**Background**

We sell automation components under our own name and have them made under contract. Builders of small packing and assembly machines ask us for a rodless pneumatic linear cylinder. It moves a load along a straight line where a rod cylinder, which grows by its own stroke, doesn't fit. We expect to sell 10,000 a year.

**Goals**

- Stroke 250 mm, driven both ways by air.
- At least 250 N of usable thrust at 6 bar, after friction, and speeds up to 2 m/s.
- The moving part carries 330 N square to its top face. It also takes moments of 20 N m in pitch, 3 N m in yaw and 1 N m in roll, each acting alone.
- All air is connected at one end.
- Both ends of the stroke are cushioned, and each cushion can be set from outside with a screwdriver.
- No lubrication by the user.

**Constraints**

- No longer than 500 mm, wider than 50 mm or higher than 70 mm at any point of the stroke, without mounting feet.
- No heavier than 2 kg.
- Filtered air at 2 to 8 bar, from the customer's own valve. Surroundings up to 60 °C, indoors, with dust and light swarf that must stay out of the working parts.
- Air connections: G1/8 to ISO 228.
- The customer's load is fixed from above with two M5 screws, 50 mm apart along the stroke.
- Existing mounting feet are held at each end by M4 screws on a 32.5 mm square.
- End positions are sensed by the customer's 24 V slot switches, type 8, 5 mm wide. They must drop in from the side anywhere along the stroke.

**Design reasoning**

**Thrust first, then what fits round it**

Friction in a cylinder like this takes 10 to 15% of the thrust, so 250 N usable means about 295 N gross at 6 bar. A 20 mm bore gives 314 mm² × 0.6 = 188 N and is out. A 25 mm bore gives 491 mm² × 0.6 = 295 N, which leaves 250 N at the worst friction. A 32 mm bore would give ample thrust, but 7 mm more bore inside the same walls makes the barrel 52 mm wide, over the limit. I take 25 mm, which leaves no margin. If the test shows more than 15% friction, the bore must grow; the width limit leaves 5 mm for that.

How does the thrust get out? A cable from the piston over pulleys at both ends needs only small seals, but a cable carries no pitch moment, so the customer would need a guide even for a plain load. I let a web pass from the piston through a slot along the barrel to a driver on top. The piston's own bearings then carry the load, and the slot becomes the main problem.

The length adds up as 250 stroke + 144 piston + 2 × (25 cap + 6 pilot + 2 rubber disc) = 460 mm.

**Carrying 20 N m through a 5 mm slot**

The driver, web and upper saddle are one piece of 6061-T6. The section is extruded with its tunnel and web, then sawn and milled, so no joint lies in the web. A trough-shaped piston body of 6063-T6 closes it from below with four M3 screws and two dowels.

The web is 3 mm thick and 60 mm long, but notches for the band deflectors leave 48 mm. In pitch it sees 20,000 / (3 × 48² / 6) = 17 MPa nominal. The notches and roots raise that; I estimate up to 55 MPa locally, against a fatigue limit near 97 MPa. A 50 mm web would make the cylinder 10 mm shorter, but it keeps only 38 mm between the notches and sees 55 × (48 / 38)² = 88 MPa. That is too thin where a break would throw the load off. The notches also have 2 mm corner radii, and the web needs a fatigue test.

Two pairs of acetal half shells, 70 mm apart, run in the bore. The vertical load presses them with about 0.4 MPa (165 N on 408 mm² per pair). Pitch puts 20,000 / 70 = 286 N on each pair. Where it pushes upward, the saddle's crown leaves only about 225 mm² of shell, so the pressure there is 1.3 MPa. Closer pairs would raise it in proportion. Yaw adds only 3,000 / 70 = 43 N. The thrust pitches the driver too: 393 N at 8 bar on its top, 35 mm up, makes 14 N m, so only 6 N m are then left for the load's own overhang. With 330 N on top as well, one pair carries 165 + 13,800 / 70 = 362 N downward, or 0.9 MPa.

A round piston can't resist roll. Two acetal slide strips on the web do that against the slot walls: 1,000 / 15.6 = 64 N. Web and strips together are 4.7 mm in the 5 mm slot. With 0.3 mm of play in the bore as well, the driver can roll about 1° each way. I accept this, because a load that needs precision needs its own guide anyway.

**Keeping 8 bar behind the slot**

A polyurethane band, 8 mm wide, closes the slot from inside, and its underside completes the bore. Below the slide strips' track the slot narrows to a 4.1 mm throat, so the band has nearly 2 mm of shoulder on each side; the full 5 mm slot would leave 1.5 mm. Two aramid cords take the band's tension. Cup seals at the piston's ends leave the room between them at atmospheric pressure, and there the band can dip 5.5 mm under the web. Ramps on the piston caps and acetal support rings press it home again.

A steel cover strip, 0.15 mm thick, keeps swarf out from above. Magnetic strips hold it down, and it rises 4.3 mm through a tunnel in the driver. Its bends have a radius of about 34 mm, so the strain is 0.075 / 34 = 0.22%, which hard 301 takes elastically. It is bent both ways at every stroke, at about 420 MPa, so its fatigue life is to be tested; longer ramps would ease the bends. Sprung wipers lay it back, and rubber lips close the driver's long sides.

**Air to the far end**

A 6 mm hose beside the 45 mm barrel would make 51 mm and cover a switch groove. Instead, a 5 mm passage runs in the extrusion under the bore. The far cap leads it up through a 4.2 mm drilling, the narrowest point. At 2 m/s the air moves there at 2 × 491 / 13.9 = 71 m/s. The supply cap has two G1/8 ports on its face and two plugged ones on its side.

**Stopping**

A 10 mm hollow spigot on each cap enters the piston, and a floating NBR seal closes round it for the last 17.4 mm. The trapped air leaves past a needle that is set from the top. On the return the seal lifts and opens 22 mm², so the whole piston is fed whatever the needle's setting. The piston's nose ends on a rubber disc.

The full load at full speed is another matter: 33.6 kg at 2 m/s holds 67 J, and over 17.4 mm on 412 mm² that would need 94 bar. Such loads need outside shock absorbers. I propose that you sell these with the cylinder, and that the data sheet requires them wherever load, driver and piston together hold more than 2.5 J, the most that a cushion has left for them at 8 bar. Your answer to that is still open. Tests must show from which load and speed they are really needed.

**Making 10,000 a year**

The barrel is extruded 6063-T6. The switch grooves, air passage and screw holes come with the profile. A bridge holds the slot together until the length is sawn and faced; only then is it slit and broached in band seat and bore, and anodised.

Both caps are pressure die-cast in A380 from one die, where an insert adds the far cap's cable channel. They are machined at ports, seats and pilots, vacuum-impregnated and painted. The M5 cap screws are cold-headed, with an M4 thread inside for the feet. Spigots and needles are turned. The small acetal and polyurethane parts are moulded; the piston caps' seal seats are turned afterwards, so that no mould seam crosses them. The band clamps are metal injection moulded. The sealing band is extruded round its cords, and the cover strip is sheared from coil. O-rings, magnets, set screws, pins and threaded plugs are bought.

**Putting it together and taking it apart**

The magnetic strips go into the barrel first. Driver, deflectors and slide strips are joined to the piston body, then caps, shells, rings and seals follow. The band is threaded through, and the whole piston slides into the greased barrel. A clamp hooks onto each end of the band, the cover strip is threaded, and the driver covers clip on with their wipers. Each end cap goes over its clamp and takes four screws at 4 N m. Last, one set screw at each end draws the band taut to about 25 N, and a second locks the strip.

For service, the driver covers prise off to reach the wipers. With the clamp screws loosened, a cap comes off and the piston can be pushed out far enough to reach its seal.

**Check against the brief**

- Stroke 250 mm: met.
- Thrust 250 N at 6 bar: to be tested; 295 N less 15% is 250 N, with nothing spare.
- Speed 2 m/s: to be tested, above all the flow through the far cap's drilling.
- 330 N on top: to be tested. At 0.4 MPa, or 0.9 MPa with full thrust, and 2 m/s the shells rely on their grease, so wear decides. That is 0.8 to 1.8 MPa m/s, and dry acetal stands about 0.1. The duty that the grease can carry has to be worked out before release; if it's too little, the shells need a bearing-grade plastic.
- Pitch 20 N m: to be tested, for web fatigue and shell wear. Yaw 3 N m and roll 1 N m: the forces are small, but wear at 2 m/s is to be tested; the driver has 1° of roll play.
- Air at one end: met.
- Air at 2 bar: to be tested. The piston then has 98 N against friction, which is up to 44 N at 6 bar, and little pressure helps the band to seal.
- Cushions: setting from outside is met at both ends; stopping the full load at full speed is missed. With relief at 13 bar a cushion takes at most 1.3 × 412 × 0.0174 = 9.3 J, and the thrust at 8 bar uses 393 × 0.0174 = 6.8 J of that. The 2.5 J left stop about 1.2 kg at 2 m/s, driver and piston included; to be tested with the valves in.
- No lubrication by the user: greased for life; to be tested.
- Size: met, 460 × 45 × 63 mm.
- Mass 2 kg: the barrel is about 1,200 mm² × 410 mm × 2.7 g/cm³ = 1.3 kg, and I estimate 0.5 kg for the rest; met by estimate at about 1.8 kg, to be weighed.
- 8 bar at 60 °C: missed until the caps can relieve their cushions. I estimate that the warm band holds 26 bar, yet the cushions can trap air at about 25 bar. That is too close to a burst, so each cap needs a relief valve, sized for 2 m/s, that opens at 13 bar, half of what the band holds; the cushions then absorb far less. Air at the chamber's density leaves an opening at no more than about 200 m/s, so the valve needs 412 × 2 / 200 = 4 mm² in theory and some 6 mm² in practice. Its seat and spring, its place in a crowded cap and the way out for its air still have to be worked out. At 2 m/s the valve has under 9 ms to open, which is to be tested. At 8 bar the slot also opens by an estimated 0.13 mm. This is the first test I want.
- Dust and swarf: strip, wipers and lips are there; to be tested.
- G1/8, M5 at 50 mm and M4 on the 32.5 mm square: met.
- Slot switches: met for fit, with a 5.3 mm groove mouth; the switching point is to be tested.
- 10,000 a year: the processes suit it; not costed.

Side loads have no rating and need the customer's own guide.

The model that follows doesn't yet have the relief valves, and you can't release it without them. The shock absorbers don't change the model, but they should go on sale with the first cylinders.

design.py (build123d, millimetres) builds the pieces and their assembly, and ends with product, the parts list, where each made piece names the folder of its shop programs. Its other words: bodies: what moves as one, the first standing still; joins: how the copies of a body hold; joints: a tree, each at 0 in the pose drawn; holds_by: the pair that keeps a setting, or hand, or load; flexible: thin and springy; stops: copies that meet at the end of a range; order: each copy with the way it comes from, and how far; show: about six seconds of the product at work; bends: pressed aside as the other moves; in_place: wound, tied or threaded where it sits; carries: the load of its use; yearly: how many are made in a year; spec: the ratings, loads, sizes and flows of such a product; drives: what moves each axis; tools: tool points with their payload; tolerances: datums, sizes and fits that matter, by piece. Part 1 of 2:

FILE: design.py
"""Rodless pneumatic cylinder, bore 25, stroke 250, cushioned at both ends and fed from one."""
import math
from collections import namedtuple

from build123d import *


Thread = namedtuple("Thread", "d pitch drill")
M3, M4, M5 = Thread(3, 0.5, 2.5), Thread(4, 0.7, 3.3), Thread(5, 0.8, 4.2)
M5_FINE = Thread(5, 0.5, 4.5)
G18 = Thread(9.73, 0.907, 8.8)  # ISO 228 G1/8
LEAD_IN, BOND, LIP_PRELOAD, CUSHION_PRELOAD = 0.3, 0.04, 0.35, 0.2

# The axis: x across, y along the bore from the ported face, z up from the underside
BORE, STROKE = 25, 250
LENGTH, WIDTH, HEIGHT = STROKE + 210, 45, 63
AXIS_Z = 28
DRIVER_Y = 236
CAP_T, CAP_H, CAP_R = 25, 50, 3
BACK, FORTH = (LENGTH - STROKE) / 2 - DRIVER_Y, (LENGTH + STROKE) / 2 - DRIVER_Y

# Barrel; a name that ends in _UP is a height above the bore's centre
BARREL_L, BARREL_H, BARREL_CORNER = LENGTH - 2 * CAP_T, 45, 2
TOP_UP, MIDDLE_Z = BARREL_H - AXIS_Z, BARREL_H / 2
FLUTE_X, FLUTE_ZS, FLUTE_R = 18, (4.5, BARREL_H - 4.5), 0.6
GROOVE_MOUTH, GROOVE_W, GROOVE_DEPTH, GROOVE_LIP = 5.3, 6.5, 5.5, 1.5  # T-slot for type 8 proximity switches, 5 wide, which drop in through its mouth
SCREW_SQUARE, SCREW_TAP = 32.5, 14
SCREWS = [(sx * SCREW_SQUARE / 2, MIDDLE_Z + sz * SCREW_SQUARE / 2) for sx, sz in ((1, 1), (-1, 1), (-1, -1), (1, -1))]
TRANSFER_D, TRANSFER_Z = 5, 9  # air passage to the far chamber
SLOT_W, THROAT_W = 5, 4.1  # under the slide strips' track the slot narrows, so that the air can't push the band through
RIDGE, RIDGE_UP, RIDGE_H = 0.1, 13.8, 0.6  # the round ridges hold the band up without pressure
RECESS_W, RECESS_DEPTH = 11.6, 0.2
MAGNETIC_W, MAGNETIC_T, MAGNETIC_GROOVE = 2, 1.2, 2.2
MAGNETIC_X = (RECESS_W - MAGNETIC_GROOVE) / 2
HOLLOW = [(7, 3), (11.5, 3), (11.5, 9), (14, 11.3), (19.5, 11.3), (19.5, 15), (12.5, 15), (7, 11)]  # 8 bar open the slot by 0.13
BORE_LEAD = 0.6

# Bands
BAND_W, BAND_UP, BAND_DROP, BAND_RAMP, BAND_END = 8, 14.5, 5.5, 58, 11.5
BAND_EDGE_UP = math.sqrt(BORE**2 - BAND_W**2) / 2
CORD_D, CORD_X, CORD_UP = 0.3, 1.5, 13.2  # two aramid cords take the band's tension and the piston's drag
ANCHOR_YS, ANCHOR_D, ANCHOR_HOLE = (14.5, 18, 21.5), 2, 1.8  # the band clamp's studs stand between the cords
STRIP_W, STRIP_T = 11, 0.15
STRIP_RISE, STRIP_RAMP, STRIP_END = 4.3, 53, 16
STRIP_UP = TOP_UP - RECESS_DEPTH
RAMP_STRAIGHT = 2
CREST = 29  # both bands run level this far each side of the driver's middle

# Caps, outer face at y = 0; both come from one die, in which an insert is changed for the end cap's channel
DRAFT, LONG_DRAFT, CORE_DRAFT, SHORT_DRAFT = 1, 1.5, 2, 5
PORT_ZS, PORT_THREAD, PORT_DEPTH = (TRANSFER_Z, 25.5), 9, 10.5
SIDE_PORTS, SIDE_THREAD, SIDE_DEPTH = ((9.5, 16.2), (17, AXIS_Z)), 7.5, 8.9
LAND_D, LAND_X, FLAT_W = 15, 21.9, 12  # the side ports' sealing faces to ISO 16030, and the milled flat that runs between them
PLUG_L, PLUG_X = 8, 22.4
OVAL_W, OVAL_ZS, OVAL_DEPTH = 17, (1.2, 44), 0.5  # the face ports' milled sealing face
POCKET = [(8, 12), (11, 12), (16.2, 14.5), (16.2, 30.5), (11, 33), (8, 33)]
POCKET_DEPTHS, BOSS_R = (10, 21), 6.5  # beside the ports and opposite them
SEAT_D, SEAT_DEPTH, SEAT_MOUTH, SCREW_HOLE = 10.4, 4.5, 7, 6.3
FOOT_SPAN, FOOT_PITCH, FOOT_D, FOOT_DEPTH = 39, 18, 3, 2  # holes that locate a mounting foot
FOOT_HOLES = [(side * x, MIDDLE_Z + z) for side in (1, -1)
              for x, z in ((FOOT_SPAN / 2, FOOT_PITCH / 2), (FOOT_SPAN / 2, -FOOT_PITCH / 2), (FOOT_PITCH / 2, -FOOT_SPAN / 2))[::side]]
CHANNEL_W, CHANNEL_DEPTH = 12.5, 3.5  # lets the switch cables out past the end cap
PILOT_D, PILOT_L = BORE - 0.1, 6
PILOT_Y = CAP_T + PILOT_L
GLAND_D, GLAND_W, GLAND_Y = 22.6, 2, 28.2  # groove for O-ring 22 x 1.5
SPOT_D, SPOT_DEPTH = 11, 1.2  # seat for O-ring 8 x 1.5
WINDOW_W, WINDOW_R, WINDOW_Y, WINDOW_Z = 12.4, 2, 9.5, 47  # takes both bands and their clamps
SET_SCREW_YS = (13, 20.5)
PLENUM_D, PASSAGE_D, CORE_Y = 12.4, 7.8, 7.5  # cored behind the spigot and the transfer passage
PORT_CORE_D, PORT_CORE_DEPTH, SIDE_CORE_X = 8.4, 5, 13.4  # the cores of ports that stay blind in the end cap
CROSS_WAYS, CROSS_END = ((10.7, 14.3), (16, 27)), -2  # y and z of the cross drillings, and the x where they end
CROSS_CORE_D, CROSS_CORE_XS = 3.4, (4.5, 7.5)
LINK_Y, BLANK_L, BLANK_TAP, BLANK_SUNK = 17, 5, 7.8, 0.5  # the end cap's drilling up to the spigot and its M5 plug
NEEDLE_X, NEEDLE_Y = 9.5, 15.5
SEAT_Z, ORIFICE, CHAMBER_D, GUIDE_D, GUIDE_Z, NEEDLE_DRILL_Z, NEEDLE_TAP_Z = 31, 2, 3.6, 4, 34, 38.9, 39.7
BLEED_X, BLEED_Z, BLEED_D = 8, 31.9, 1.6
RELIEFS = [  # side, outline and depth of the cores in the barrel face that even out the walls
    (1, [(7.1, 2.4), (10.9, 2.4), (10.9, 9.3), (7.1, 9.3)], 13),
    (1, [(4.2, 14.8), (7.3, 11.2), (11, 11.2), (13.5, 12.3), (19.5, 12.3), (19.5, 20), (11.8, 20), (8.5, 16.7)], 8.5),
    (-1, [(7.1, 2.4), (10.9, 2.4), (10.9, 8.5), (13.5, 12), (17, 12), (17, 19), (11.5, 19), (8.5, 16.7), (4.2, 14.8), (7.1, 11)], 18),
]
WINDOW_CORE_Y, WINDOW_STOCK = 3, 0.15

# Cap fittings
HEAD_D, HEAD_H, SHANK_D, SHANK_L, SCREW_L, SCREW_THREAD = 9, 4.3, 6, 14, 32, 15
SOCKET_AF, SOCKET_DEPTH, FOOT_TAP, FOOT_DRILL = 5, 3.2, 12.5, 15
DISC_D, DISC_T = 16, 2
SPIGOT_D, SPIGOT_L, SPIGOT_BORE, DISC_BORE, STUB_D, STUB_L = 10, 23.5, 5, 9, 13, 7
TAPER_D, TAPER_L = 7.4, 3
NEEDLE_TOP, NEEDLE_LIFT, NEEDLE_THREAD, NEEDLE_GUIDE = 46.5, 1, 5, 11
NEEDLE_D, STEM_D, TIP_D, TIP_L = GUIDE_D - 0.08, 2.6, 1.4, 4
NEEDLE_L = NEEDLE_TOP - NEEDLE_LIFT - SEAT_Z + TIP_L / 2
NECK_AT, NECK_W, NECK_D = 8.6, 1.4, 2.5  # groove for O-ring 2.5 x 1
KERF_W, KERF_DEPTH = 0.8, 1.2
SCREW_NECK, SCREW_TIP, HEAD_R = 1.5, 0.6, 0.5
ROLLING_D = M5.d - 0.65 * M5.pitch
RETAINER_D, RETAINER_BORE, RETAINER_T, RETAINER_Z = 6, 3.8, 2.8, 47
CLAMP_W, CLAMP_L, CLAMP_NOSE, GUIDE_W, GUIDE_L = 12, 14, 0.8, SLOT_W - 0.3, 5
TAKE_UP, DIMPLE_D, DIMPLE_DEPTH = 0.6, 4, 1.7  # the band screw has drawn its clamp so far off the barrel, and can draw it as far again
PAD_L, PAD_T, PAD_R, PAD_LIP_H, PAD_GAP = 8.5, 1, 0.5, 3.5, 0.1
BAND_SCREW_L, POINT_D, STRIP_SCREW_L = 6, 0.75, 4

# Driver, about the piston's middle
DRIVER_L, DRIVER_W, DRIVER_R = 115, 19, 1
DRIVER_UP, UNDER_UP = HEIGHT - AXIS_Z, 18.5
COUPLING_D, CROSS_D, CROSS_PITCH, CROSS_UP = 8, 5.2, 30, 29
FIXING_PITCH, FIXING_TAP, FIXING_DRILL = 50, 7.5, 9.2
TUNNEL_W, TUNNEL_UPS = 12, (20.8, 24)
KEEL_W, KEEL_UP = 11, 17.7  # thickens the tunnel's floor, which carries the pitch moment
WEB_T, WEB_L, WEB_END_R = 3, 60, 4.2
WEB_ROOT_RS = 2, 0.8  # where the web meets saddle and keel
PISTON_D, PISTON_L, SPLIT_UP = 22, 90, 1
CROWN_D, CROWN_W = 24, 11  # thickens the saddle under the web
SHELL_D, SHELL_W, SHELL_LEAD, SHELL_GAP, SHELL_SPLIT = BORE - 0.3, 20, 0.6, CROWN_W + 0.6, 1
LOCK_D, LOCK_X, GREASE_R, GREASE_YS = 4, 8.2, 0.4, (-4, 4)  # the shells' studs and grease grooves
WAY_W, ROOF_W, ROOF_UPS, ROOF_R = 9.8, 5.8, (7, 9.4), 2  # the band's way under the web
TROUGH_W, TROUGH_UP = 8, -6.2  # takes the piston caps' tongues
LIP_X, LIP_NECK, BEAD_D, BEAD_UP = 7.5, 1.1, 1.7, 1.1  # keyhole grooves for the sealing lips
KEY_L, KEY_W, KEY_UP, KEY_R = 6, 5, 15, 2  # notches for the deflectors' tenons
PEG_Y, PEG_UP, PEG_D, PEG_L, PEG_PRESS = WEB_L / 2 - KEY_L + 2.2, 15.6, 2, 1.4, 0.1
BOLT_X, BOLT_Y, BOLT_UP, BOLT_L, BOLT_HOLE, BOLT_SEAT = 7.8, 16, -2.5, 8, 3.4, 6
BOLTS = [(sx * BOLT_X, sy * BOLT_Y) for sx, sy in ((1, 1), (-1, 1), (-1, -1), (1, -1))]
PIN_D, PIN_DRILL, DOWEL_L, DOWEL_REAM = 3, 2.8, 8, 4.3  # the dowels are captive between the ends of the reaming
DOWELS = [(BOLT_X, 9), (-BOLT_X, -9)]
PIN_Y, PIN_UP, PIN_L = 35, -2.5, 16
MAGNET_D, MAGNET_T, MAGNET_X, MAGNET_UP, MAGNET_HOLE, BUNG_D, BUNG_L = 6, 3, 5, -3, 6.1, 6.5, 2
COVER_T, COVER_UP = 2, TOP_UP + 0.6
HOUSING_W, HOUSING_L, HOUSING_UPS, HOUSING_PLAY = 7.2, 6.3, (20.6, 33.1), 0.15  # on the cover's back, for wiper and spring
WELL_W, WELL_Y, SPRING_UP, LATCH_W, LATCH_UP = 4, -2.9, 32, 2, 24.1  # the wiper's guide, and the edge that its barb catches
WIPER_L, WIPER_T, WIPER_STEM, WIPER_H, PRONG_T, PRONG_BARB, WIPER_FALL = 5, 2.5, WELL_W - 0.3, 9.5, 1, 0.65, 0.45
SPRING_D, SPRING_WIRE, SPRING_FREE = 3.6, 0.45, 7.5
WIPER_UP = STRIP_UP + STRIP_T
SPRING_L = SPRING_UP - WIPER_UP - WIPER_H
STUD_X, STUD_UP, STUD_D, STUD_L = 6.6, 30, 3, 6
HOOK_X, HOOK_W, HOOK_T, HOOK_L, BARB, BARB_L, BARB_RAMP = 2.5, 1.8, 1.2, 10.5, 0.75, 2.5, 0.25
HOOK_UP = TUNNEL_UPS[1] - 0.05
CATCH_L, CATCH_W, CATCH_DEPTH = 11.6, 5, 1
CATCH_Y = DRIVER_L / 2 - HOUSING_L - HOOK_L - CATCH_W / 2 + 0.1
SLIDE_L, SLIDE_T, SLIDE_H = WEB_L - 0.6, 0.85, 2.2
DEFLECTOR_T, DEFLECTOR_TIP = 3.2, 46

# Piston cap, from the face that bears on the piston body
NOSE_Y = (LENGTH - STROKE - PISTON_L) / 2 - PILOT_Y - DISC_T
HUB_D, COLLAR_D, RING_SEAT_D, SEAL_SEAT_D, NOSE_D, FLANGE_T = 18, 24, 20.6, 18, 20.4, 2
RING_Y, RING_W, RING_BORE, RING_D, SEAL_H = 13.5, 6, 20.8, BORE - 0.25, 5
LIP_T, CUP_DEPTH = 0.9, 3
SEAL_YS = (RING_Y + RING_W, NOSE_Y - FLANGE_T)
SOCKET_D, SOCKET_FLOOR, SOCKET_LEAD = 12, 2.5, 1
RECESS_D, RECESS_YS = 15, (20.4, 24.8)  # the cushion seal floats in it
CUSHION_SEAL_D, CUSHION_SEAL_H, HEEL_T, LUG_H, LUG_D = 13.8, 3, 1.5, 3.8, 1.5
VENT_W, VENT_DEPTH = 4, 0.8
TONGUE_W, TONGUE_H, FIN_T, FIN_L, FIN_UP = TROUGH_W - 0.4, 6.8, 3, 16, BORE / 2 - 0.2

BELOW, ABOVE = (Align.CENTER, Align.CENTER, Align.MAX), (Align.CENTER, Align.CENTER, Align.MIN)
X, Y, Z = Vector(1, 0, 0), Vector(0, 1, 0), Vector(0, 0, 1)


def across(y):
    """The sketch plane (x, z) at y; its normal points to -y."""
    return Plane.XZ.offset(-y)


def slope(degrees):
    return math.tan(math.radians(degrees))


def patch(width, low, high, x=0, radius=0, mode=Mode.ADD):
    """A rectangle in the open sketch, centred on x, from low to high."""
    with Locations((x, (low + high) / 2)):
        if radius:
            RectangleRounded(width, high - low, radius, mode=mode)
        else:
            Rectangle(width, high - low, mode=mode)


def outline(points, mode=Mode.ADD):
    """A polygon in the open sketch, whichever way round its corners are listed."""
    turn = sum(a[0] * b[1] - a[1] * b[0] for a, b in zip(points, [*points[1:], points[0]]))
    Polygon(*(points if turn > 0 else points[::-1]), align=None, mode=mode)


def hole(at, way, d, depth, lead=0):
    """A hole in the open part, with a 90 degree lead-in at its mouth."""
    with Locations(Plane(at, z_dir=way)):
        Cylinder(d / 2, depth, align=ABOVE, mode=Mode.SUBTRACT)
        if lead:
            Cone(d / 2 + lead, d / 2 - lead, 2 * lead, align=ABOVE, mode=Mode.SUBTRACT)


def cored_hole(at, way, d, depth, draft=CORE_DRAFT, mode=Mode.SUBTRACT):
    """A cast hole in the open part; it narrows from d at its mouth."""
    with Locations(Plane(at, z_dir=way)):
        Cone(d / 2, d / 2 - depth * slope(draft), depth, align=ABOVE, mode=mode)


def tapped_hole(at, way, thread, depth, drilled):
    hole(at, way, thread.drill, drilled)
    hole(at, way, thread.d, depth, LEAD_IN)


def hex_socket(top, flats, depth):
    with BuildSketch(Plane.XY.offset(top)) as socket:
        RegularPolygon(flats / 2, 6, major_radius=False)
    extrude(socket.sketch, -depth, mode=Mode.SUBTRACT)


def ramp_bends(rise, ramp):
    """Angle and radius of the two arcs that, with a short straight between them, take a band from level to its crest."""
    run, rise = ramp - CREST, abs(rise)
    angle = 2 * math.atan(rise / (run + RAMP_STRAIGHT))
    return math.degrees(angle), (run - RAMP_STRAIGHT * math.cos(angle)) / (2 * math.sin(angle))


def wave(up, rise, ramp, start, end):
    """The line of a band in (y, z) about the driver's middle: level, a ramp, the crest, and back."""
    angle, radius = ramp_bends(rise, ramp)
    run, lift = radius * math.sin(math.radians(angle)), math.copysign(radius * (1 - math.cos(math.radians(angle))), rise)
    with BuildLine() as line:
        Line((-CREST, up + rise), (CREST, up + rise))
        for side, tip in ((-1, start), (1, end)):
            inner = TangentArc((side * CREST, up + rise), (side * (CREST + run), up + rise - lift), tangent=(side, 0))
            outer = TangentArc((side * ramp, up), (side * (ramp - run), up + lift), tangent=(-side, 0))
            Line(inner @ 1, outer @ 1)
            Line((side * ramp, up), (tip, up))
    return line.wire()


def beside_wave(up, rise, ramp, to):
    """The area between a band's line and the height to."""
    with BuildSketch() as area:
        with BuildLine():
            add(wave(up, rise, ramp, -2 * ramp, 2 * ramp))
            Polyline((-2 * ramp, up), (-2 * ramp, to), (2 * ramp, to), (2 * ramp, up))
        make_face()
    return area.sketch


def band_section():
    """Concave flanks, a waist for the slot's ridges, and an underside that completes the bore."""
    edge, neck = (BAND_W / 2, BAND_EDGE_UP), (THROAT_W / 2, RIDGE_UP - RIDGE_H / 2)
    head, top = (THROAT_W / 2, RIDGE_UP + RIDGE_H / 2), (THROAT_W / 2 - LEAD_IN, BAND_UP)
    with BuildSketch() as section:
        with BuildLine():
            RadiusArc(edge, neck, 8)
            ThreePointArc(neck, (THROAT_W / 2 - RIDGE, RIDGE_UP), head)
            Line(head, top)
            mirror(about=Plane.YZ)
            Line(top, (-top[0], top[1]))
            ThreePointArc(edge, (0, BORE / 2), (-edge[0], edge[1]))
        make_face()
    return section.sketch


def cord_sections():
    with BuildSketch() as cords:
        with Locations((CORD_X, CORD_UP), (-CORD_X, CORD_UP)):
            Circle(CORD_D / 2)
    return cords.sketch


def slot_section():
    """The band's seat and the slot above it, about the bore's centre."""
    with BuildSketch() as slot:
        add(band_section())
        outline([(0, 0), (BAND_W / 2, BAND_EDGE_UP), (0, RIDGE_UP), (-BAND_W / 2, BAND_EDGE_UP)])
        patch(SLOT_W, RIDGE_UP + RIDGE_H / 2, TOP_UP)
    return slot.sketch


def barrel_section():
    """The profile without bore and slot."""
    with BuildSketch() as hollow:
        outline(HOLLOW)
        fillet(hollow.vertices(), 1.5)
        mirror(about=Plane.YZ)
    with BuildSketch() as section:
        patch(WIDTH, 0, BARREL_H)
        chamfer(section.vertices(), BARREL_CORNER)
        fillet(section.vertices(), 1.5)
        for side in (1, -1):
            patch(2 * GROOVE_DEPTH, MIDDLE_Z - GROOVE_MOUTH / 2, MIDDLE_Z + GROOVE_MOUTH / 2, side * WIDTH / 2, mode=Mode.SUBTRACT)
            patch(GROOVE_DEPTH - GROOVE_LIP, MIDDLE_Z - GROOVE_W / 2, MIDDLE_Z + GROOVE_W / 2,
                  side * (WIDTH - GROOVE_DEPTH - GROOVE_LIP) / 2, 0.5, Mode.SUBTRACT)
        fillet([v for v in section.vertices() if abs(v.X) > WIDTH / 2 - 0.1 and abs(v.Y - MIDDLE_Z) < GROOVE_W], 0.5)
        for side in (1, -1):
            with Locations((side * FLUTE_X, 0), (side * FLUTE_X, BARREL_H), *[(side * WIDTH / 2, z) for z in FLUTE_ZS]):
                Circle(FLUTE_R, mode=Mode.SUBTRACT)
        with Locations((0, AXIS_Z)):
            patch(RECESS_W, STRIP_UP, TOP_UP, mode=Mode.SUBTRACT)
            for side in (1, -1):
                patch(MAGNETIC_GROOVE, STRIP_UP - MAGNETIC_T, TOP_UP, side * MAGNETIC_X, mode=Mode.SUBTRACT)
        with Locations((0, TRANSFER_Z)):
            Circle(TRANSFER_D / 2, mode=Mode.SUBTRACT)
        with Locations(*SCREWS):
            Circle(M5.drill / 2, mode=Mode.SUBTRACT)
        add(hollow.sketch, mode=Mode.SUBTRACT)
    return section.sketch


def make_barrel():
    with BuildPart() as barrel:
        extrude(across(0) * barrel_section(), BARREL_L, dir=Y)
        with BuildSketch(across(0)):
            with Locations((0, AXIS_Z)):
                Circle(BORE / 2)
                add(slot_section())
        extrude(amount=-BARREL_L, mode=Mode.SUBTRACT)
        for y, way in ((0, Y), (BARREL_L, -Y)):
            with Locations(Plane((0, y, AXIS_Z), z_dir=way)):
                Cone(BORE / 2 + BORE_LEAD, BORE / 2 - BORE_LEAD, 2 * BORE_LEAD, align=ABOVE, mode=Mode.SUBTRACT)
            for x, z in SCREWS:
                hole((x, y, z), way, M5.d, SCREW_TAP, LEAD_IN)
    return barrel.part


def core(points, y, way, depth, radius=1.4):
    """A cast pocket whose mouth lies at y."""
    with BuildPart() as pocket:
        with BuildSketch(across(y)) as mouth:
            outline(points)
            fillet(mouth.vertices(), radius)
        extrude(amount=depth, dir=way, taper=CORE_DRAFT)
        fillet(pocket.faces().sort_by(Axis((0, 0, 0), way))[-1].edges(), 0.5)
    return pocket.part


def window_section(stock=0):
    """Where both bands enter a cap; its floor carries on the bore's curve."""
    with BuildSketch() as window:
        patch(WINDOW_W - 2 * stock, AXIS_Z, WINDOW_Z - stock)
        with Locations((0, AXIS_Z)):
            Circle(BORE / 2 + 2 * stock, mode=Mode.SUBTRACT)
        fillet(window.vertices(), WINDOW_R - stock)
    return window.sketch


def cap_casting(channel, stock=0):
    """What the die forms of a cap, with any machining stock on the face that meets the barrel; the pilot and its core come on top."""
    face, (y, z) = CAP_T + stock, SIDE_PORTS[0]
    with BuildPart() as pockets:
        for side, depth in zip((1, -1), POCKET_DEPTHS):
            add(core([(side * a, b) for a, b in POCKET], 0, Y, depth, 1.5))
        with BuildSketch(Plane.YZ) as boss:  # the lower side port's boss crosses both pockets
            outline([(y - BOSS_R, 0), (CAP_T, 0), (CAP_T, z + BOSS_R + (CAP_T - y) * slope(CORE_DRAFT)),
                     (y - BOSS_R, z + BOSS_R - BOSS_R * slope(CORE_DRAFT))])
            fillet(boss.vertices().group_by(Axis.X)[0].sort_by(Axis.Y)[-1], BOSS_R)
        extrude(amount=WIDTH, both=True, mode=Mode.SUBTRACT)
    with BuildPart() as seats:
        (x, upper), (_, lower) = SCREWS[0], SCREWS[-1]
        for z in (upper, lower):
            with BuildSketch(across(0)):
                with Locations((x, z)):
                    Circle(SEAT_D / 2)
            extrude(amount=-SEAT_DEPTH, taper=SHORT_DRAFT)
        with BuildSketch(across(0)):
            patch(SEAT_D, upper - SEAT_MOUTH / 2, upper + SEAT_MOUTH / 2, x + SEAT_D / 2)
            patch(SEAT_D + SEAT_MOUTH / 2, lower - SEAT_D, lower + SEAT_MOUTH / 2, x + SEAT_D / 2 - SEAT_MOUTH / 4, SEAT_MOUTH / 2 - 0.5)
        extrude(amount=-SEAT_DEPTH, taper=SHORT_DRAFT)
    with BuildPart() as cap:
        with BuildSketch(across(face)):
            patch(WIDTH, 0, CAP_H, radius=CAP_R)
        extrude(amount=face, taper=DRAFT)
        fillet(cap.faces().sort_by(Axis.Y)[0].edges(), 0.5)
        add([pockets.part, seats.part, seats.part.mirror(Plane.YZ)], mode=Mode.SUBTRACT)
        if channel:
            with BuildSketch(across(0)):
                patch(2 * CHANNEL_DEPTH, MIDDLE_Z - CHANNEL_W / 2, MIDDLE_Z + CHANNEL_W / 2, -WIDTH / 2, 1.5)
            extrude(amount=-face, taper=DRAFT, mode=Mode.SUBTRACT)
        for side, points, depth in RELIEFS:
            add(core([(side * a, b) for a, b in points], face, -Y, depth + stock), mode=Mode.SUBTRACT)
        extrude(across(face) * window_section(WINDOW_STOCK), face - WINDOW_CORE_Y, taper=DRAFT, mode=Mode.SUBTRACT)
        cored_hole((0, face, TRANSFER_Z), -Y, PASSAGE_D, face - CORE_Y, DRAFT)
        for x, z in SCREWS:
            cored_hole((x, SEAT_DEPTH, z), Y, SCREW_HOLE, face - SEAT_DEPTH, -LONG_DRAFT)
        for x, z in FOOT_HOLES:
            cored_hole((x, 0, z), Y, FOOT_D, FOOT_DEPTH)
        for z in PORT_ZS:
            cored_hole((0, 0, z), Y, PORT_CORE_D, PORT_CORE_DEPTH)
        add(side_cores(), mode=Mode.SUBTRACT)
    return cap.part


def side_cores():
    """The pins of the slide that cores both side ports and starts their cross drillings."""
    with BuildPart() as pins:
        for port, way, end in zip(SIDE_PORTS, CROSS_WAYS, CROSS_CORE_XS):
            cored_hole((WIDTH / 2, *port), -X, PORT_CORE_D, WIDTH / 2 - SIDE_CORE_X, DRAFT, Mode.ADD)
            cored_hole((SIDE_CORE_X, *way), -X, CROSS_CORE_D, SIDE_CORE_X - end, mode=Mode.ADD)
    return pins.part


def plenum(stock=0):
    """The cored room behind the spigot, in the open part."""
    cored_hole((0, PILOT_Y + stock, AXIS_Z), -Y, PLENUM_D + 2 * stock * slope(DRAFT), PILOT_Y + stock - CORE_Y, DRAFT)


def side_port(port, way):
    """A G1/8 port in a cap's side with its sealing face, and the cross drilling behind it."""
    hole((WIDTH / 2, *port), -X, LAND_D, WIDTH / 2 - LAND_X)
    tapped_hole((LAND_X, *port), -X, G18, SIDE_THREAD, SIDE_DEPTH)
    hole((LAND_X, *way), -X, M5.drill, LAND_X - CROSS_END)


def machined_cap(channel):
    """A cap with what both ends share: pilot, band window, spigot seat, cushion throttle and upper side port."""
    with BuildPart() as cap:
        add(cap_casting(channel))
        with BuildSketch(Plane.XY.offset(AXIS_Z)) as pilot:
            patch(PILOT_D / 2, CAP_T, PILOT_Y, PILOT_D / 4)
            chamfer(pilot.vertices().group_by(Axis.Y)[-1].sort_by(Axis.X)[-1], BORE_LEAD)
            patch(PILOT_D - GLAND_D, GLAND_Y - GLAND_W / 2, GLAND_Y + GLAND_W / 2, PILOT_D / 2, mode=Mode.SUBTRACT)
        revolve(axis=Axis((0, 0, AXIS_Z), Y))
        plenum()
        extrude(across(WINDOW_Y) * window_section(), CAP_T, dir=Y, mode=Mode.SUBTRACT)
        hole((0, PILOT_Y, AXIS_Z), -Y, STUB_D, STUB_L, LEAD_IN)
        hole((0, CAP_T, TRANSFER_Z), -Y, SPOT_D, SPOT_DEPTH)
        for y in SET_SCREW_YS:
            hole((0, y, CAP_H), -Z, M3.d, CAP_H - BARREL_H, LEAD_IN)
        needle = (NEEDLE_X, NEEDLE_Y, CAP_H)
        hole(needle, -Z, RETAINER_D, CAP_H - RETAINER_Z, LEAD_IN)
        for d, z in ((M5_FINE.d, NEEDLE_TAP_Z), (M5_FINE.drill, NEEDLE_DRILL_Z), (CHAMBER_D, SEAT_Z), (ORIFICE, CROSS_WAYS[1][1])):
            hole(needle, -Z, d, CAP_H - z)
        hole((NEEDLE_X, NEEDLE_Y, NEEDLE_DRILL_Z), -Z, GUIDE_D, NEEDLE_DRILL_Z - GUIDE_Z, (M5_FINE.drill - GUIDE_D) / 2)
        hole((BLEED_X, PILOT_Y, BLEED_Z), -Y, BLEED_D, PILOT_Y - NEEDLE_Y)
        side_port(SIDE_PORTS[1], CROSS_WAYS[1])
    return cap.part


def make_supply_cap():
    with BuildPart() as cap:
        add(machined_cap(channel=False))
        with BuildSketch(Plane.YZ.offset(LAND_X)):
            patch(2 * CAP_T, MIDDLE_Z - FLAT_W / 2, MIDDLE_Z + FLAT_W / 2)
        extrude(amount=WIDTH / 2, mode=Mode.SUBTRACT)
        with BuildSketch(across(0)):
            with Locations((0, sum(OVAL_ZS) / 2)):
                SlotOverall(OVAL_ZS[1] - OVAL_ZS[0], OVAL_W, rotation=90)
        extrude(amount=-OVAL_DEPTH, mode=Mode.SUBTRACT)
        for z in PORT_ZS:
            tapped_hole((0, OVAL_DEPTH, z), Y, G18, PORT_THREAD, PORT_DEPTH)
        side_port(SIDE_PORTS[0], CROSS_WAYS[0])
    return cap.part


def make_end_cap():
    with BuildPart() as cap:
        add(machined_cap(channel=True))
        tapped_hole((0, LINK_Y, 0), Z, M5, BLANK_TAP, AXIS_Z)  # from the transfer passage up to the spigot
    return cap.part


def make_cap_screw():
    """Its M4 thread inside takes the screw of a mounting foot."""
    blank = ROLLING_D / 2
    with BuildPart() as screw:
        with BuildSketch(Plane.XZ) as profile:
            outline([(0, HEAD_H), (HEAD_D / 2, HEAD_H), (HEAD_D / 2, 0), (SHANK_D / 2, 0), (SHANK_D / 2, -SHANK_L), (blank, -SHANK_L - SCREW_NECK),
                     (blank, SCREW_THREAD - SCREW_L), (M5.d / 2, SCREW_THREAD - SCREW_L), (M5.d / 2, -SCREW_L), (0, -SCREW_L)])
            fillet(profile.vertices().group_by(Axis.Y)[-1].sort_by(Axis.X)[-1], HEAD_R)
            chamfer(profile.vertices().group_by(Axis.Y)[0].sort_by(Axis.X)[-1], SCREW_TIP)
        revolve(axis=Axis.Z)
        hex_socket(HEAD_H, SOCKET_AF, SOCKET_DEPTH)
        tapped_hole((0, 0, HEAD_H), -Z, M4, FOOT_TAP, FOOT_DRILL)
    return screw.part


def spigot_profile():
    """(radius, z) from the stub's end to the tip; z = 0 is flush with the cap's pilot."""
    stub, tip = (STUB_D - BOND) / 2, DISC_T + SPIGOT_L
    return [(stub - LEAD_IN, -STUB_L), (stub, LEAD_IN - STUB_L), (stub, 0), (SPIGOT_D / 2, 0), (SPIGOT_D / 2, tip - TAPER_L), (TAPER_D / 2, tip)]


def make_cushion_spigot():
    """Its stub slips into the cap with retaining compound, which seals it and puts no strain on the pilot."""
    with BuildPart() as spigot:
        with BuildSketch(Plane.XZ):
            outline([(SPIGOT_BORE / 2, -STUB_L), *spigot_profile(), (SPIGOT_BORE / 2, DISC_T + SPIGOT_L)])
            patch(SPIGOT_D - DISC_BORE, 0, DISC_T, SPIGOT_D / 2, mode=Mode.SUBTRACT)
        revolve(axis=Axis.Z)
    return spigot.part


def needle_profile():
    """(radius, z) from the tip to the slotted head at z = 0."""
    return [(TIP_D / 2, -NEEDLE_L), (STEM_D / 2, TIP_L - NEEDLE_L), (STEM_D / 2, -NEEDLE_GUIDE - 1.2), (NEEDLE_D / 2, -NEEDLE_GUIDE),
            (NEEDLE_D / 2, -NEEDLE_THREAD - 0.5), (M5_FINE.d / 2, -NEEDLE_THREAD), (M5_FINE.d / 2, 0)]


def make_cushion_needle():
    with BuildPart() as needle:
        with BuildSketch(Plane.XZ):
            outline([(0, -NEEDLE_L), *needle_profile(), (0, 0)])
            patch(M5_FINE.d - NECK_D, -NECK_AT - NECK_W, -NECK_AT, M5_FINE.d / 2, mode=Mode.SUBTRACT)
        revolve(axis=Axis.Z)
        Box(2 * M5_FINE.d, KERF_W, KERF_DEPTH, align=BELOW, mode=Mode.SUBTRACT)
    return needle.part


def make_needle_retainer():
    """Set in retaining compound, which holds about 700 N, it keeps the needle from being screwed out."""
    with BuildPart() as ring:
        Cylinder((RETAINER_D - BOND) / 2, RETAINER_T, align=ABOVE)
        chamfer(ring.edges().sort_by(Axis.Z)[0], LEAD_IN)
        Hole(RETAINER_BORE / 2)
    return ring.part


def make_cushioning_disc():
    with BuildPart() as disc:
        Cylinder(DISC_D / 2, DISC_T, align=ABOVE)
        Hole(DISC_BORE / 2)
    return disc.part


def make_piston_seal():
    """A cup that opens to +z; its lips are drawn free, a little into the seat and the bore."""
    inner, outer, heel = SEAL_SEAT_D / 2 - LIP_PRELOAD, BORE / 2 + LIP_PRELOAD, BORE / 2 - 0.2
    middle, floor, edge = (inner + outer) / 2, SEAL_H - CUP_DEPTH, math.degrees(math.asin(BAND_W / BORE))
    with BuildPart() as seal:
        with BuildSketch(Plane.XZ):
            outline([(SEAL_SEAT_D / 2, 0), (heel, 0), (outer, SEAL_H), (outer - LIP_T, SEAL_H), (middle + LIP_T / 2, floor),
                     (middle - LIP_T / 2, floor), (inner + LIP_T, SEAL_H), (inner, SEAL_H)])
        revolve(axis=Axis.Z)
        with PolarLocations(BORE / 2 - 1, 2, 90 - edge, 2 * edge, endpoint=True):  # ribs behind the lip at the band's edges
            Cone(0.75, 0.65, SEAL_H - 0.3, align=ABOVE)
    return seal.part


def make_cushion_seal():
    """A floating check valve. The entering spigot and the trapped air push its heel shut on the recess's floor; on the return, supply air
    and the spigot push it 0.6 away onto its lugs, and 22 mm2 stand open round it."""
    bore, lip = SPIGOT_D / 2 + 0.3, SPIGOT_D / 2 - CUSHION_PRELOAD
    with BuildPart() as seal:
        with BuildSketch(Plane.XZ):
            outline([(bore, 0), (CUSHION_SEAL_D / 2, 0), (CUSHION_SEAL_D / 2, HEEL_T), (lip + LIP_T + 0.3, HEEL_T), (lip + LIP_T, CUSHION_SEAL_H),
                     (lip, CUSHION_SEAL_H)])
        revolve(axis=Axis.Z)
        with PolarLocations((CUSHION_SEAL_D - LUG_D) / 2 - 0.05, 4):
            Cylinder(LUG_D / 2, LUG_H, align=ABOVE)
    return seal.part


def make_support_ring():
    """It backs the piston seal, centres the piston cap, and presses the band home past the slot's ridges."""
    with BuildPart() as ring:
        with BuildSketch(Plane.XZ) as profile:
            inner, outer, lean = RING_BORE / 2, RING_D / 2, RING_W / 2 * slope(0.5)
            outline([(inner + lean, 0), (outer - lean, 0), (outer, RING_W / 2), (outer - lean, RING_W), (inner + lean, RING_W), (inner, RING_W / 2)])
            chamfer([v for v in profile.vertices() if abs(v.Y - RING_W / 2) > 1], LEAD_IN)
        revolve(axis=Axis.Z)
    return ring.part


def shell_outside():
    """The running face of a pair of bearing shells, with its lead-ins and grease grooves, as a solid about the bore's axis."""
    with BuildPart() as outside:
        with BuildSketch():
            half = [(0, SHELL_W / 2), (PISTON_D / 2, SHELL_W / 2), (SHELL_D / 2, SHELL_W / 2 - SHELL_LEAD)]
            outline(half + [(x, -y) for x, y in half[::-1]])
            with Locations(*[(SHELL_D / 2, y) for y in GREASE_YS]):
                Circle(GREASE_R, mode=Mode.SUBTRACT)
        revolve(axis=Axis.Y)
    return outside.part


def make_bearing_shell():
    """A half shell that carries the load from piston body and saddle to the bore; its stud is pressed into the body and shuts the cross pin in."""
    with BuildPart() as shell:
        add(shell_outside())
        with BuildSketch(across(0)):
            Circle(PISTON_D / 2)
            patch(BORE + SHELL_SPLIT, -BORE, BORE, -BORE / 2)
            patch(SHELL_GAP, 0, BORE)
        extrude(amount=SHELL_W, both=True, mode=Mode.SUBTRACT)
        with BuildSketch(Plane.YZ.offset(LOCK_X)):
            with Locations((0, PIN_UP)):
                Circle((LOCK_D + PEG_PRESS) / 2)
        extrude(amount=PISTON_D / 2 + 0.2 - LOCK_X)
        chamfer(shell.faces(Select.LAST).filter_by(Axis.X).sort_by(Axis.X)[0].edges(), LEAD_IN)
    return shell.part


def cushion_socket():
    """The recess in a piston cap that the spigot enters."""
    deep = NOSE_Y - SOCKET_LEAD - SOCKET_FLOOR
    with BuildPart() as socket:
        with BuildSketch() as profile:
            outline([(0, SOCKET_FLOOR), (SOCKET_D / 2 - deep * slope(0.6), SOCKET_FLOOR), (SOCKET_D / 2, NOSE_Y - SOCKET_LEAD),
                     (SOCKET_D / 2 + SOCKET_LEAD * slope(30), NOSE_Y), (0, NOSE_Y)])
            fillet(profile.vertices().group_by(Axis.Y)[0].sort_by(Axis.X)[-1], 1)
        revolve(axis=Axis.Y)
    return socket.part


def piston_cap_moulding(stock=0):
    """A piston cap as moulded, with any turning stock on the seal's seat and its shoulder."""
    pin, collar, (seal, nose), lean = PIN_Y - PISTON_L / 2, RING_Y - FLANGE_T, SEAL_YS, 0.1
    seat, shoulder = SEAL_SEAT_D / 2 + stock, seal + stock
    with BuildPart() as cap:
        with BuildSketch() as profile:
            outline([(0, 0), (HUB_D / 2, lean), (HUB_D / 2, collar - lean), (COLLAR_D / 2, collar), (COLLAR_D / 2, RING_Y - lean), (RING_SEAT_D / 2, RING_Y),
                     (RING_SEAT_D / 2, shoulder), (seat, shoulder), (seat, nose), (NOSE_D / 2, nose), (NOSE_D / 2, NOSE_Y - 1),
                     (NOSE_D / 2 - 0.6, NOSE_Y), (0, NOSE_Y)])
            fillet(profile.vertices().filter_by_position(Axis.Y, 0.05, collar - 0.05), 0.8)
        revolve(axis=Axis.Y)
        with BuildSketch(Plane.YZ) as fin:  # the ramp that lays the band into its seat
            patch(FIN_L + collar + 1, PIN_UP, FIN_UP, (collar + 1 - FIN_L) / 2)
            with Locations((-PISTON_L / 2, 0)):
                add(beside_wave(FIN_UP, -BAND_DROP, BAND_RAMP, BORE), mode=Mode.SUBTRACT)
            fillet(fin.vertices().group_by(Axis.X)[0], 2)
        extrude(amount=FIN_T / 2, both=True)
        with BuildSketch(Plane.YZ) as tongue:
            tip = pin - TONGUE_H / 2
            patch(1 - tip, PIN_UP - TONGUE_H / 2, PIN_UP + TONGUE_H / 2, (1 + tip) / 2)
            fillet(tongue.vertices().group_by(Axis.X)[0], 3)
        extrude(amount=TONGUE_W / 2, both=True, taper=DRAFT)
        for side in (1, -1):
            with BuildSketch(Plane.YZ.offset(side * TONGUE_W / 2)):
                with Locations((pin / 2 + 1.5, PIN_UP)):
                    RectangleRounded(5, TONGUE_H - 4, 0.8)
            extrude(amount=-side * (TONGUE_W - FIN_T) / 2, taper=DRAFT, mode=Mode.SUBTRACT)
        hole((TONGUE_W / 2, pin, PIN_UP), -X, PIN_D + 0.2, TONGUE_W)
        add(cushion_socket(), mode=Mode.SUBTRACT)
        with Locations((0, NOSE_Y, 0)):  # lets air out over the piston's face while it rests on the disc
            Box(BORE, 2 * VENT_DEPTH, VENT_W, mode=Mode.SUBTRACT)
    return cap.part


def make_piston_cap():
    """It floats on its cross pin, so that the seal centres itself; its hub passes the thrust to the piston body. Both seals lie on turned faces."""
    with BuildPart() as cap:
        add(piston_cap_moulding())
        hole((0, RECESS_YS[0], 0), Y, RECESS_D, RECESS_YS[1] - RECESS_YS[0])
    return cap.part


def piston_section():
    with BuildSketch() as section:
        Circle(PISTON_D / 2)
        patch(BORE, SPLIT_UP, BORE, mode=Mode.SUBTRACT)
        patch(TROUGH_W, TROUGH_UP, BORE, mode=Mode.SUBTRACT)
        fillet(section.vertices(), 0.4)
    return section.sketch


def make_piston_body():
    with BuildPart() as body:
        extrude(across(0) * piston_section(), PISTON_L / 2, both=True)
        for x, y in BOLTS:
            hole((x, y, SPLIT_UP), -Z, BOLT_HOLE, PISTON_D)
            hole((x, y, BOLT_UP), -Z, BOLT_SEAT, PISTON_D)
        for x, y in DOWELS:
            hole((x, y, SPLIT_UP), -Z, PIN_DRILL, PISTON_D)
            hole((x, y, SPLIT_UP), -Z, PIN_D, DOWEL_REAM, LEAD_IN)
        for side in (1, -1):
            hole((PISTON_D / 2, side * PIN_Y, PIN_UP), -X, PIN_D, PISTON_D)
            for y in (PIN_Y, -PIN_Y):
                hole((side * PIN_L / 2, y, PIN_UP), X * side, LOCK_D, PISTON_D)
            hole((side * MAGNET_X, 0, MAGNET_UP), X * side, MAGNET_HOLE, PISTON_D)
    return body.part


def driver_section():
    with BuildSketch() as way:
        half = [(WAY_W / 2, 0), (WAY_W / 2, ROOF_UPS[0]), (ROOF_W / 2, ROOF_UPS[1])]
        outline(half + [(-x, z) for x, z in half[::-1]])
        fillet(way.vertices().filter_by_position(Axis.Y, SPLIT_UP, BORE), ROOF_R)
    with BuildSketch() as section:
        Circle(CROWN_D / 2)
        patch(CROWN_W, 0, BORE, mode=Mode.INTERSECT)
        Circle(PISTON_D / 2)
        patch(BORE, -BORE, SPLIT_UP, mode=Mode.SUBTRACT)
        patch(WEB_T, ROOF_UPS[1], UNDER_UP)
        patch(DRIVER_W, UNDER_UP, DRIVER_UP)
        outline([(KEEL_W / 2, KEEL_UP), (KEEL_W / 2 + 1, UNDER_UP), (-KEEL_W / 2 - 1, UNDER_UP), (-KEEL_W / 2, KEEL_UP)])
        fillet([v for v in section.vertices() if abs(v.X) > WEB_T and ROOF_UPS[0] < v.Y < TUNNEL_UPS[0]], 0.4)
        for up, radius in zip((CROWN_D / 2, KEEL_UP), WEB_ROOT_RS):
            fillet(section.vertices().sort_by_distance((0, up))[:2], radius)
        add(way.sketch, mode=Mode.SUBTRACT)
        fillet(section.vertices().group_by(Axis.Y)[0], 0.4)
        fillet(section.vertices().group_by(Axis.Y)[-1], DRIVER_R)
        patch(TUNNEL_W, *TUNNEL_UPS, radius=0.5, mode=Mode.SUBTRACT)
        for side in (1, -1):
            with Locations((side * LIP_X, UNDER_UP + BEAD_UP)):
                Circle(BEAD_D / 2, mode=Mode.SUBTRACT)
                patch(LIP_NECK, -BEAD_UP, 0, mode=Mode.SUBTRACT)
    return section.sketch


def make_driver():
    with BuildPart() as driver:
        extrude(across(0) * driver_section(), DRIVER_L / 2, both=True)
        with BuildSketch():  # the bands' ways at both ends of the web
            patch(TUNNEL_W, WEB_L / 2, DRIVER_L, radius=WEB_END_R)
            mirror(about=Plane.XZ)
        extrude(amount=TUNNEL_UPS[0] + 1, dir=Z, mode=Mode.SUBTRACT)
        with BuildSketch():  # the saddle ends with the piston body
            patch(BORE, PISTON_L / 2, DRIVER_L)
            mirror(about=Plane.XZ)
        extrude(amount=CROWN_D / 2, dir=Z, mode=Mode.SUBTRACT)
        with BuildSketch(Plane.XY.offset(TUNNEL_UPS[1] + CATCH_DEPTH)):  # catches for the covers' hooks
            with GridLocations(0, 2 * CATCH_Y, 1, 2):
                SlotOverall(CATCH_L, CATCH_W)
        extrude(amount=-2 * CATCH_DEPTH, mode=Mode.SUBTRACT)
        with BuildSketch(Plane.YZ):
            patch(2 * KEY_L, KEY_UP - KEY_W / 2, KEY_UP + KEY_W / 2, WEB_L / 2, KEY_R)
            mirror(about=Plane.YZ)
        extrude(amount=WEB_T, both=True, mode=Mode.SUBTRACT)
        for side in (1, -1):
            for y, d in ((0, COUPLING_D), (CROSS_PITCH / 2, CROSS_D), (-CROSS_PITCH / 2, CROSS_D)):
                hole((side * DRIVER_W / 2, y, CROSS_UP), X * -side, d, DRIVER_W, LEAD_IN)
            tapped_hole((0, side * FIXING_PITCH / 2, DRIVER_UP), -Z, M5, FIXING_TAP, FIXING_DRILL)
            with BuildSketch(across(side * DRIVER_L / 2)):  # pocket for the cover's housing
                patch(HOUSING_W + 2 * HOUSING_PLAY, TUNNEL_UPS[0], HOUSING_UPS[1] + HOUSING_PLAY, radius=1.5)
            extrude(amount=side * (HOUSING_L + 2 * HOUSING_PLAY), mode=Mode.SUBTRACT)
            for x in (STUD_X, -STUD_X):
                hole((x, side * DRIVER_L / 2, STUD_UP), Y * -side, STUD_D, STUD_L + 1, LEAD_IN)
        for x, y in BOLTS:
            hole((x, y, SPLIT_UP), Z, M3.d, CROWN_D / 2, LEAD_IN)
        for x, y in DOWELS:
            hole((x, y, SPLIT_UP), Z, PIN_DRILL, CROWN_D / 2)
            hole((x, y, SPLIT_UP), Z, PIN_D, DOWEL_REAM, LEAD_IN)
    return driver.part


def wiper_well():
    """The square guide for wiper and spring in a driver cover, open below."""
    with BuildPart() as well:
        with BuildSketch(Plane.XY.offset(SPRING_UP)):
            with Locations((0, WELL_Y)):
                RectangleRounded(WELL_W - 0.1, WELL_W - 0.1, 0.2)
        extrude(amount=HOUSING_UPS[0] - SPRING_UP, taper=-0.5)
    return well.part


def make_driver_cover():
    """Its back lies on the driver's end at y = 0; two studs locate it, and two hooks hold it until it is prised off.
    It brings its wiper and spring with it, captive in the housing, once the cover strip is in."""
    top, root, lean = HOOK_UP, 1 - HOUSING_L, (HOOK_L + BARB_L) * slope(0.6)
    catch = -HOUSING_L - HOOK_L
    with BuildPart() as hook:
        with BuildSketch(Plane.YZ):
            outline([(root, top), (catch, top), (catch - BARB_RAMP, top + BARB), (catch - BARB_RAMP - 0.4, top + BARB),
                     (catch - BARB_L, top - 0.2), (catch - BARB_L, top - HOOK_T + lean), (root, top - HOOK_T)])
        extrude(amount=DRIVER_W)
        with BuildSketch():
            with Locations((HOOK_X, 0)):
                outline([(HOOK_W / 2, root), (-HOOK_W / 2, root), (lean - HOOK_W / 2, catch - BARB_L), (HOOK_W / 2 - lean, catch - BARB_L)])
        extrude(amount=DRIVER_UP, mode=Mode.INTERSECT)
    with BuildPart() as cover:
        with BuildSketch(across(0)):
            patch(DRIVER_W, COVER_UP, DRIVER_UP, radius=DRIVER_R)
        extrude(amount=-COVER_T, taper=DRAFT)
        fillet(cover.faces().sort_by(Axis.Y)[-1].edges(), 0.5)
        with Locations(across(0)), Locations((STUD_X, STUD_UP), (-STUD_X, STUD_UP)):
            Cone(STUD_D / 2 - 0.02, STUD_D / 2 - 0.1, STUD_L, align=ABOVE)
        chamfer(cover.edges().group_by(Axis.Y)[0], LEAD_IN)
        with BuildSketch(across(0)) as housing:
            patch(HOUSING_W, *HOUSING_UPS)
            fillet(housing.vertices().group_by(Axis.Y)[-1], 1.5)
        extrude(amount=HOUSING_L, taper=0.6)
        add([hook.part, hook.part.mirror(Plane.YZ)])
        add(wiper_well(), mode=Mode.SUBTRACT)
        with BuildSketch(across(-HOUSING_L)):  # window for the wiper's barb
            patch(LATCH_W, LATCH_UP, LATCH_UP + 2 * LATCH_W)
        extrude(amount=-HOUSING_L - WELL_Y, taper=0.6, mode=Mode.SUBTRACT)
    return cover.part


def make_band_deflector():
    """A wedge before the web, about the driver's middle: it leads the band down and the strip up.
    The tenon's flanks take its load to the web; the slide strips' pegs only tie the two deflectors together."""
    with BuildPart() as wedge:
        with BuildSketch(Plane.YZ) as blade:
            patch(DEFLECTOR_TIP - WEB_L / 2, 0, DRIVER_UP, (DEFLECTOR_TIP + WEB_L / 2) / 2)
            add(beside_wave(BAND_UP + 0.1, -BAND_DROP, BAND_RAMP, -1), mode=Mode.SUBTRACT)
            add(beside_wave(STRIP_UP - 0.05, STRIP_RISE, STRIP_RAMP, HEIGHT), mode=Mode.SUBTRACT)
            fillet(blade.vertices().group_by(Axis.X)[-1], 2)
        extrude(amount=DEFLECTOR_T / 2, both=True)
        with BuildSketch(Plane.YZ):
            with Locations((WEB_L / 2 - KEY_L / 2 + 1.5, KEY_UP)):
                RectangleRounded(KEY_L + 2.8, KEY_W - 0.05, KEY_R)
            with Locations((PEG_Y, PEG_UP)):
                Circle(PEG_D / 2, mode=Mode.SUBTRACT)
        extrude(amount=(WEB_T - 0.1) / 2, both=True)
    return wedge.part


def make_slide_strip():
    """Its back lies on the web at x = 0; a peg is pressed into each deflector's tenon."""
    with BuildPart() as strip:
        with BuildSketch(Plane.YZ):
            RectangleRounded(SLIDE_L, SLIDE_H, 0.8)
        extrude(amount=SLIDE_T)
        with BuildSketch(Plane.YZ):
            with Locations((PEG_Y, 0), (-PEG_Y, 0)):
                Circle((PEG_D + PEG_PRESS) / 2)
        extrude(amount=-PEG_L)
        chamfer(strip.edges().group_by(Axis.X)[0], 0.2)
    return strip.part


def make_wiper():
    """A shoe on a split stem; the barb on the thin prong keeps it in the driver cover against its spring."""
    back, catch = -WIPER_STEM / 2, LATCH_UP + WIPER_FALL - WIPER_UP
    with BuildPart() as wiper:
        with BuildSketch(Plane.YZ) as shoe:
            patch(WIPER_L, 0, WIPER_T)
            chamfer(shoe.vertices().group_by(Axis.Y)[0], LEAD_IN)
        extrude(amount=STRIP_W / 2, both=True, taper=0.5)
        with BuildSketch(Plane.YZ) as stem:
            patch(WIPER_STEM, WIPER_T / 2, WIPER_H)
            chamfer(stem.vertices().group_by(Axis.Y)[-1].sort_by(Axis.X)[-1], LEAD_IN)
            patch(PRONG_T, WIPER_T + 0.1, 2 * WIPER_H, back + 1.5 * PRONG_T, 0.45, Mode.SUBTRACT)
        extrude(amount=WIPER_STEM / 2, both=True)
        with BuildSketch(Plane.YZ):
            outline([(back, catch), (back - PRONG_BARB, catch), (back - PRONG_BARB, catch + 0.4), (back, WIPER_H)])
        extrude(amount=LATCH_W / 2 - 0.2, both=True)
    return wiper.part


def make_wiper_spring():
    with BuildPart() as spring:
        Cylinder(SPRING_D / 2, SPRING_L, align=ABOVE)
        Hole(SPRING_D / 2 - SPRING_WIRE)
    return spring.part


def lip_section():
    """A bead that slides into the driver's groove, and a skirt that leans out onto the barrel; it is drawn free."""
    neck, side, reach = LIP_NECK / 2, DRIVER_W / 2 - LIP_X, UNDER_UP - TOP_UP + LIP_PRELOAD
    with BuildSketch() as section:
        outline([(-neck, BEAD_UP), (-neck, -0.4), (side - 0.7, -reach), (side, -reach), (neck, -0.2), (neck, BEAD_UP)])
        with Locations((0, BEAD_UP)):
            Circle(BEAD_D / 2)
    return section.sketch


def make_sealing_lip():
    with BuildPart() as lip:
        extrude(across(0) * lip_section(), DRIVER_L / 2, both=True)
    return lip.part


def make_blanking_plug():
    with BuildPart() as plug:
        Cylinder(BUNG_D / 2, BUNG_L, align=ABOVE)
        chamfer(plug.edges().sort_by(Axis.Z)[0], LEAD_IN)
        with Locations((0, 0, BUNG_L)):
            Cone(1.2, 1.3, BUNG_L / 2, align=BELOW, mode=Mode.SUBTRACT)
    return plug.part


def band_line():
    return Plane.YZ * wave(BORE / 2, -BAND_DROP, BAND_RAMP, BAND_END - DRIVER_Y, LENGTH - BAND_END - DRIVER_Y)


def anchor_holes():
    """Where the band is pierced for the clamps' studs: y about the driver's middle."""
    return [y - DRIVER_Y for near in ANCHOR_YS for y in (near, LENGTH - near)]


def make_sealing_band():
    """A straight profile, extruded round its cords, drawn as it lies threaded through the piston."""
    with BuildPart() as band:
        with BuildSketch(across(BAND_END - DRIVER_Y)):
            add(band_section())
            add(cord_sections(), mode=Mode.SUBTRACT)
        sweep(path=band_line())
        for y in anchor_holes():
            hole((0, y, BAND_UP), -Z, ANCHOR_HOLE, BAND_UP)
    return band.part


def make_band_cord():
    with BuildPart() as cord:
        with BuildSketch(across(BAND_END - DRIVER_Y)):
            with Locations((0, CORD_UP)):
                Circle(CORD_D / 2)
        sweep(path=band_line())
    return cord.part

def make_cover_strip():
    """A flat strip, drawn as it lies threaded through the driver."""
    start, end = STRIP_END - DRIVER_Y, LENGTH - STRIP_END - DRIVER_Y
    with BuildPart() as strip:
        with BuildSketch(across(start)):
            patch(STRIP_W, STRIP_UP, STRIP_UP + STRIP_T)
        sweep(path=Plane.YZ * wave(STRIP_UP, STRIP_RISE, STRIP_RAMP, start, end))
    return strip.part


def make_band_clamp():
    """A bridge over the band's end, about the bore's axis, with y as in its cap. Its studs hold the band by form, its tongue in the slot steers it into
    the window, and its legs stand on the cap, so that its top is a rigid anvil for the cover strip. The band screw's point draws it outward by the dimple."""
    back, roof = CAP_T - TAKE_UP, BAND_UP + 0.1
    nose, room = back - CLAMP_L, [(BAND_W / 2 + 0.15, 0), (BAND_W / 2 + 0.15, BAND_EDGE_UP + 0.1), (THROAT_W / 2 + 0.1, RIDGE_UP - 0.2), (THROAT_W / 2 + 0.1, BAND_UP)]
    with BuildPart() as clamp:
        with BuildSketch(across(back)):
            with Locations((0, -AXIS_Z)):
                add(window_section())
            patch(CLAMP_W, 0, STRIP_UP, mode=Mode.INTERSECT)
            outline(room + [(-x, z) for x, z in room[::-1]], Mode.SUBTRACT)
        extrude(amount=CLAMP_L)
        with BuildSketch() as plan:
            patch(CLAMP_W, nose, back)
            chamfer(plan.vertices().group_by(Axis.Y)[0], CLAMP_NOSE)
        extrude(amount=STRIP_UP, mode=Mode.INTERSECT)
        with BuildSketch(Plane.YZ):  # the legs ride up over the pilot's O-ring
            outline([(nose, BAND_EDGE_UP - 1), (nose + 4 * CLAMP_NOSE, BAND_EDGE_UP - 1), (nose, BAND_EDGE_UP + CLAMP_NOSE)])
        extrude(amount=CLAMP_W, both=True, mode=Mode.SUBTRACT)
        with BuildSketch(Plane.XY.offset(roof)):
            patch(GUIDE_W, back - GUIDE_L / 2, back + GUIDE_L, radius=1)
        extrude(amount=STRIP_UP - 0.1 - roof)
        with BuildSketch(Plane.XY.offset(BAND_UP)):
            with Locations(*[(0, y) for y in ANCHOR_YS]):
                Circle(ANCHOR_D / 2)
        extrude(amount=BORE / 2 + 0.1 - BAND_UP)
        chamfer(clamp.edges(Select.LAST).group_by(Axis.Z)[0], LEAD_IN)
        cored_hole((0, SET_SCREW_YS[0] + TAKE_UP, STRIP_UP), -Z, DIMPLE_D, DIMPLE_DEPTH, 45)
    return clamp.part


def make_strip_clamp():
    """A steel pad between strip screw and cover strip; its lip stands before the cap at y = 0 and closes the window."""
    with BuildPart() as pad:
        with BuildSketch(Plane.YZ) as section:
            outline([(-PAD_L, 0), (PAD_GAP + PAD_T, 0), (PAD_GAP + PAD_T, PAD_LIP_H), (PAD_GAP, PAD_LIP_H), (PAD_GAP, PAD_T), (-PAD_L, PAD_T)])
            fillet(section.vertices().sort_by_distance((PAD_GAP, PAD_T))[0], PAD_R)
            fillet(section.vertices().sort_by_distance((PAD_GAP + PAD_T, 0))[0], PAD_R + PAD_T)
        extrude(amount=STRIP_W / 2, both=True)
    return pad.part


def make_magnetic_strip():
    with BuildPart() as strip:
        Box(MAGNETIC_W, BARREL_L - 1, MAGNETIC_T, align=BELOW)
    return strip.part


def make_o_ring(bore, cord):
    with BuildPart() as ring:
        Torus((bore + cord) / 2, cord / 2)
    return ring.part


def make_pin(d, length, edge):
    with BuildPart() as pin:
        Cylinder(d / 2, length, align=ABOVE)
        chamfer(pin.edges().filter_by(GeomType.CIRCLE), edge)
    return pin.part


def make_set_screw(thread, length, flats, point=None):
    with BuildPart() as screw:
        Cylinder(thread.d / 2, length, align=BELOW)
        chamfer(screw.edges().sort_by(Axis.Z)[0], (thread.d - point) / 2 if point else 0.7 * thread.pitch)
        hex_socket(0, flats, length / 2)
    return screw.part


def make_saddle_screw():
    with BuildPart() as screw:
        Cylinder(M3.d / 2, BOLT_L, align=BELOW)
        Cylinder(5.5 / 2, M3.d, align=ABOVE)
        chamfer([screw.edges().sort_by(Axis.Z)[end] for end in (0, -1)], LEAD_IN)
        hex_socket(M3.d, 2.5, 1.65)
    return screw.part


def facing(at, way):
    """The place of a round piece whose own z points along way."""
    return Plane(at, x_dir=Y if way.X else -X, z_dir=way).location


def copies(name, *numbers):
    return [f"{name}-{n}" for n in numbers]


def put(names, way, travel):
    return {"put": [names] if isinstance(names, str) else names, "from": list(way), "travel": travel}


def thread_of(thread, at, way, length, male=False):
    return {"male": male, "d": thread.d, "pitch": thread.pitch, "from": list(at), "to": list(Vector(at) + way * length)}


if __name__ == "__main__":
    ends = near, far = Location(), Location((0, LENGTH, 0), (0, 0, 180))
    slide = Location((0, DRIVER_Y, AXIS_Z))
    halves = slide * Rot(0, 0, 180), slide
    clamp_z = AXIS_Z + STRIP_UP
    point_z = clamp_z + TAKE_UP - (DIMPLE_D - POINT_D) / 2
    cap_screw, spigot, needle, retainer = make_cap_screw(), make_cushion_spigot(), make_cushion_needle(), make_needle_retainer()
    disc, cushion_seal, band_clamp, strip_clamp = make_cushioning_disc(), make_cushion_seal(), make_band_clamp(), make_strip_clamp()
    piston_cap, piston_seal, support_ring, bung = make_piston_cap(), make_piston_seal(), make_support_ring(), make_blanking_plug()
    cover, deflector, slide_strip, lip = make_driver_cover(), make_band_deflector(), make_slide_strip(), make_sealing_lip()
    shell, cord = make_bearing_shell(), make_band_cord()
    wiper, spring, magnetic_strip, saddle_screw = make_wiper(), make_wiper_spring(), make_magnetic_strip(), make_saddle_screw()
    bore_ring, transfer_ring, needle_ring = make_o_ring(22, 1.5), make_o_ring(8, 1.5), make_o_ring(2.5, 1)
    cross_pin, dowel, magnet = make_pin(PIN_D, PIN_L, 0.3), make_pin(PIN_D, DOWEL_L, 0.3), make_pin(MAGNET_D, MAGNET_T, 0.15)
    port_plug = make_set_screw(G18, PLUG_L, 5)
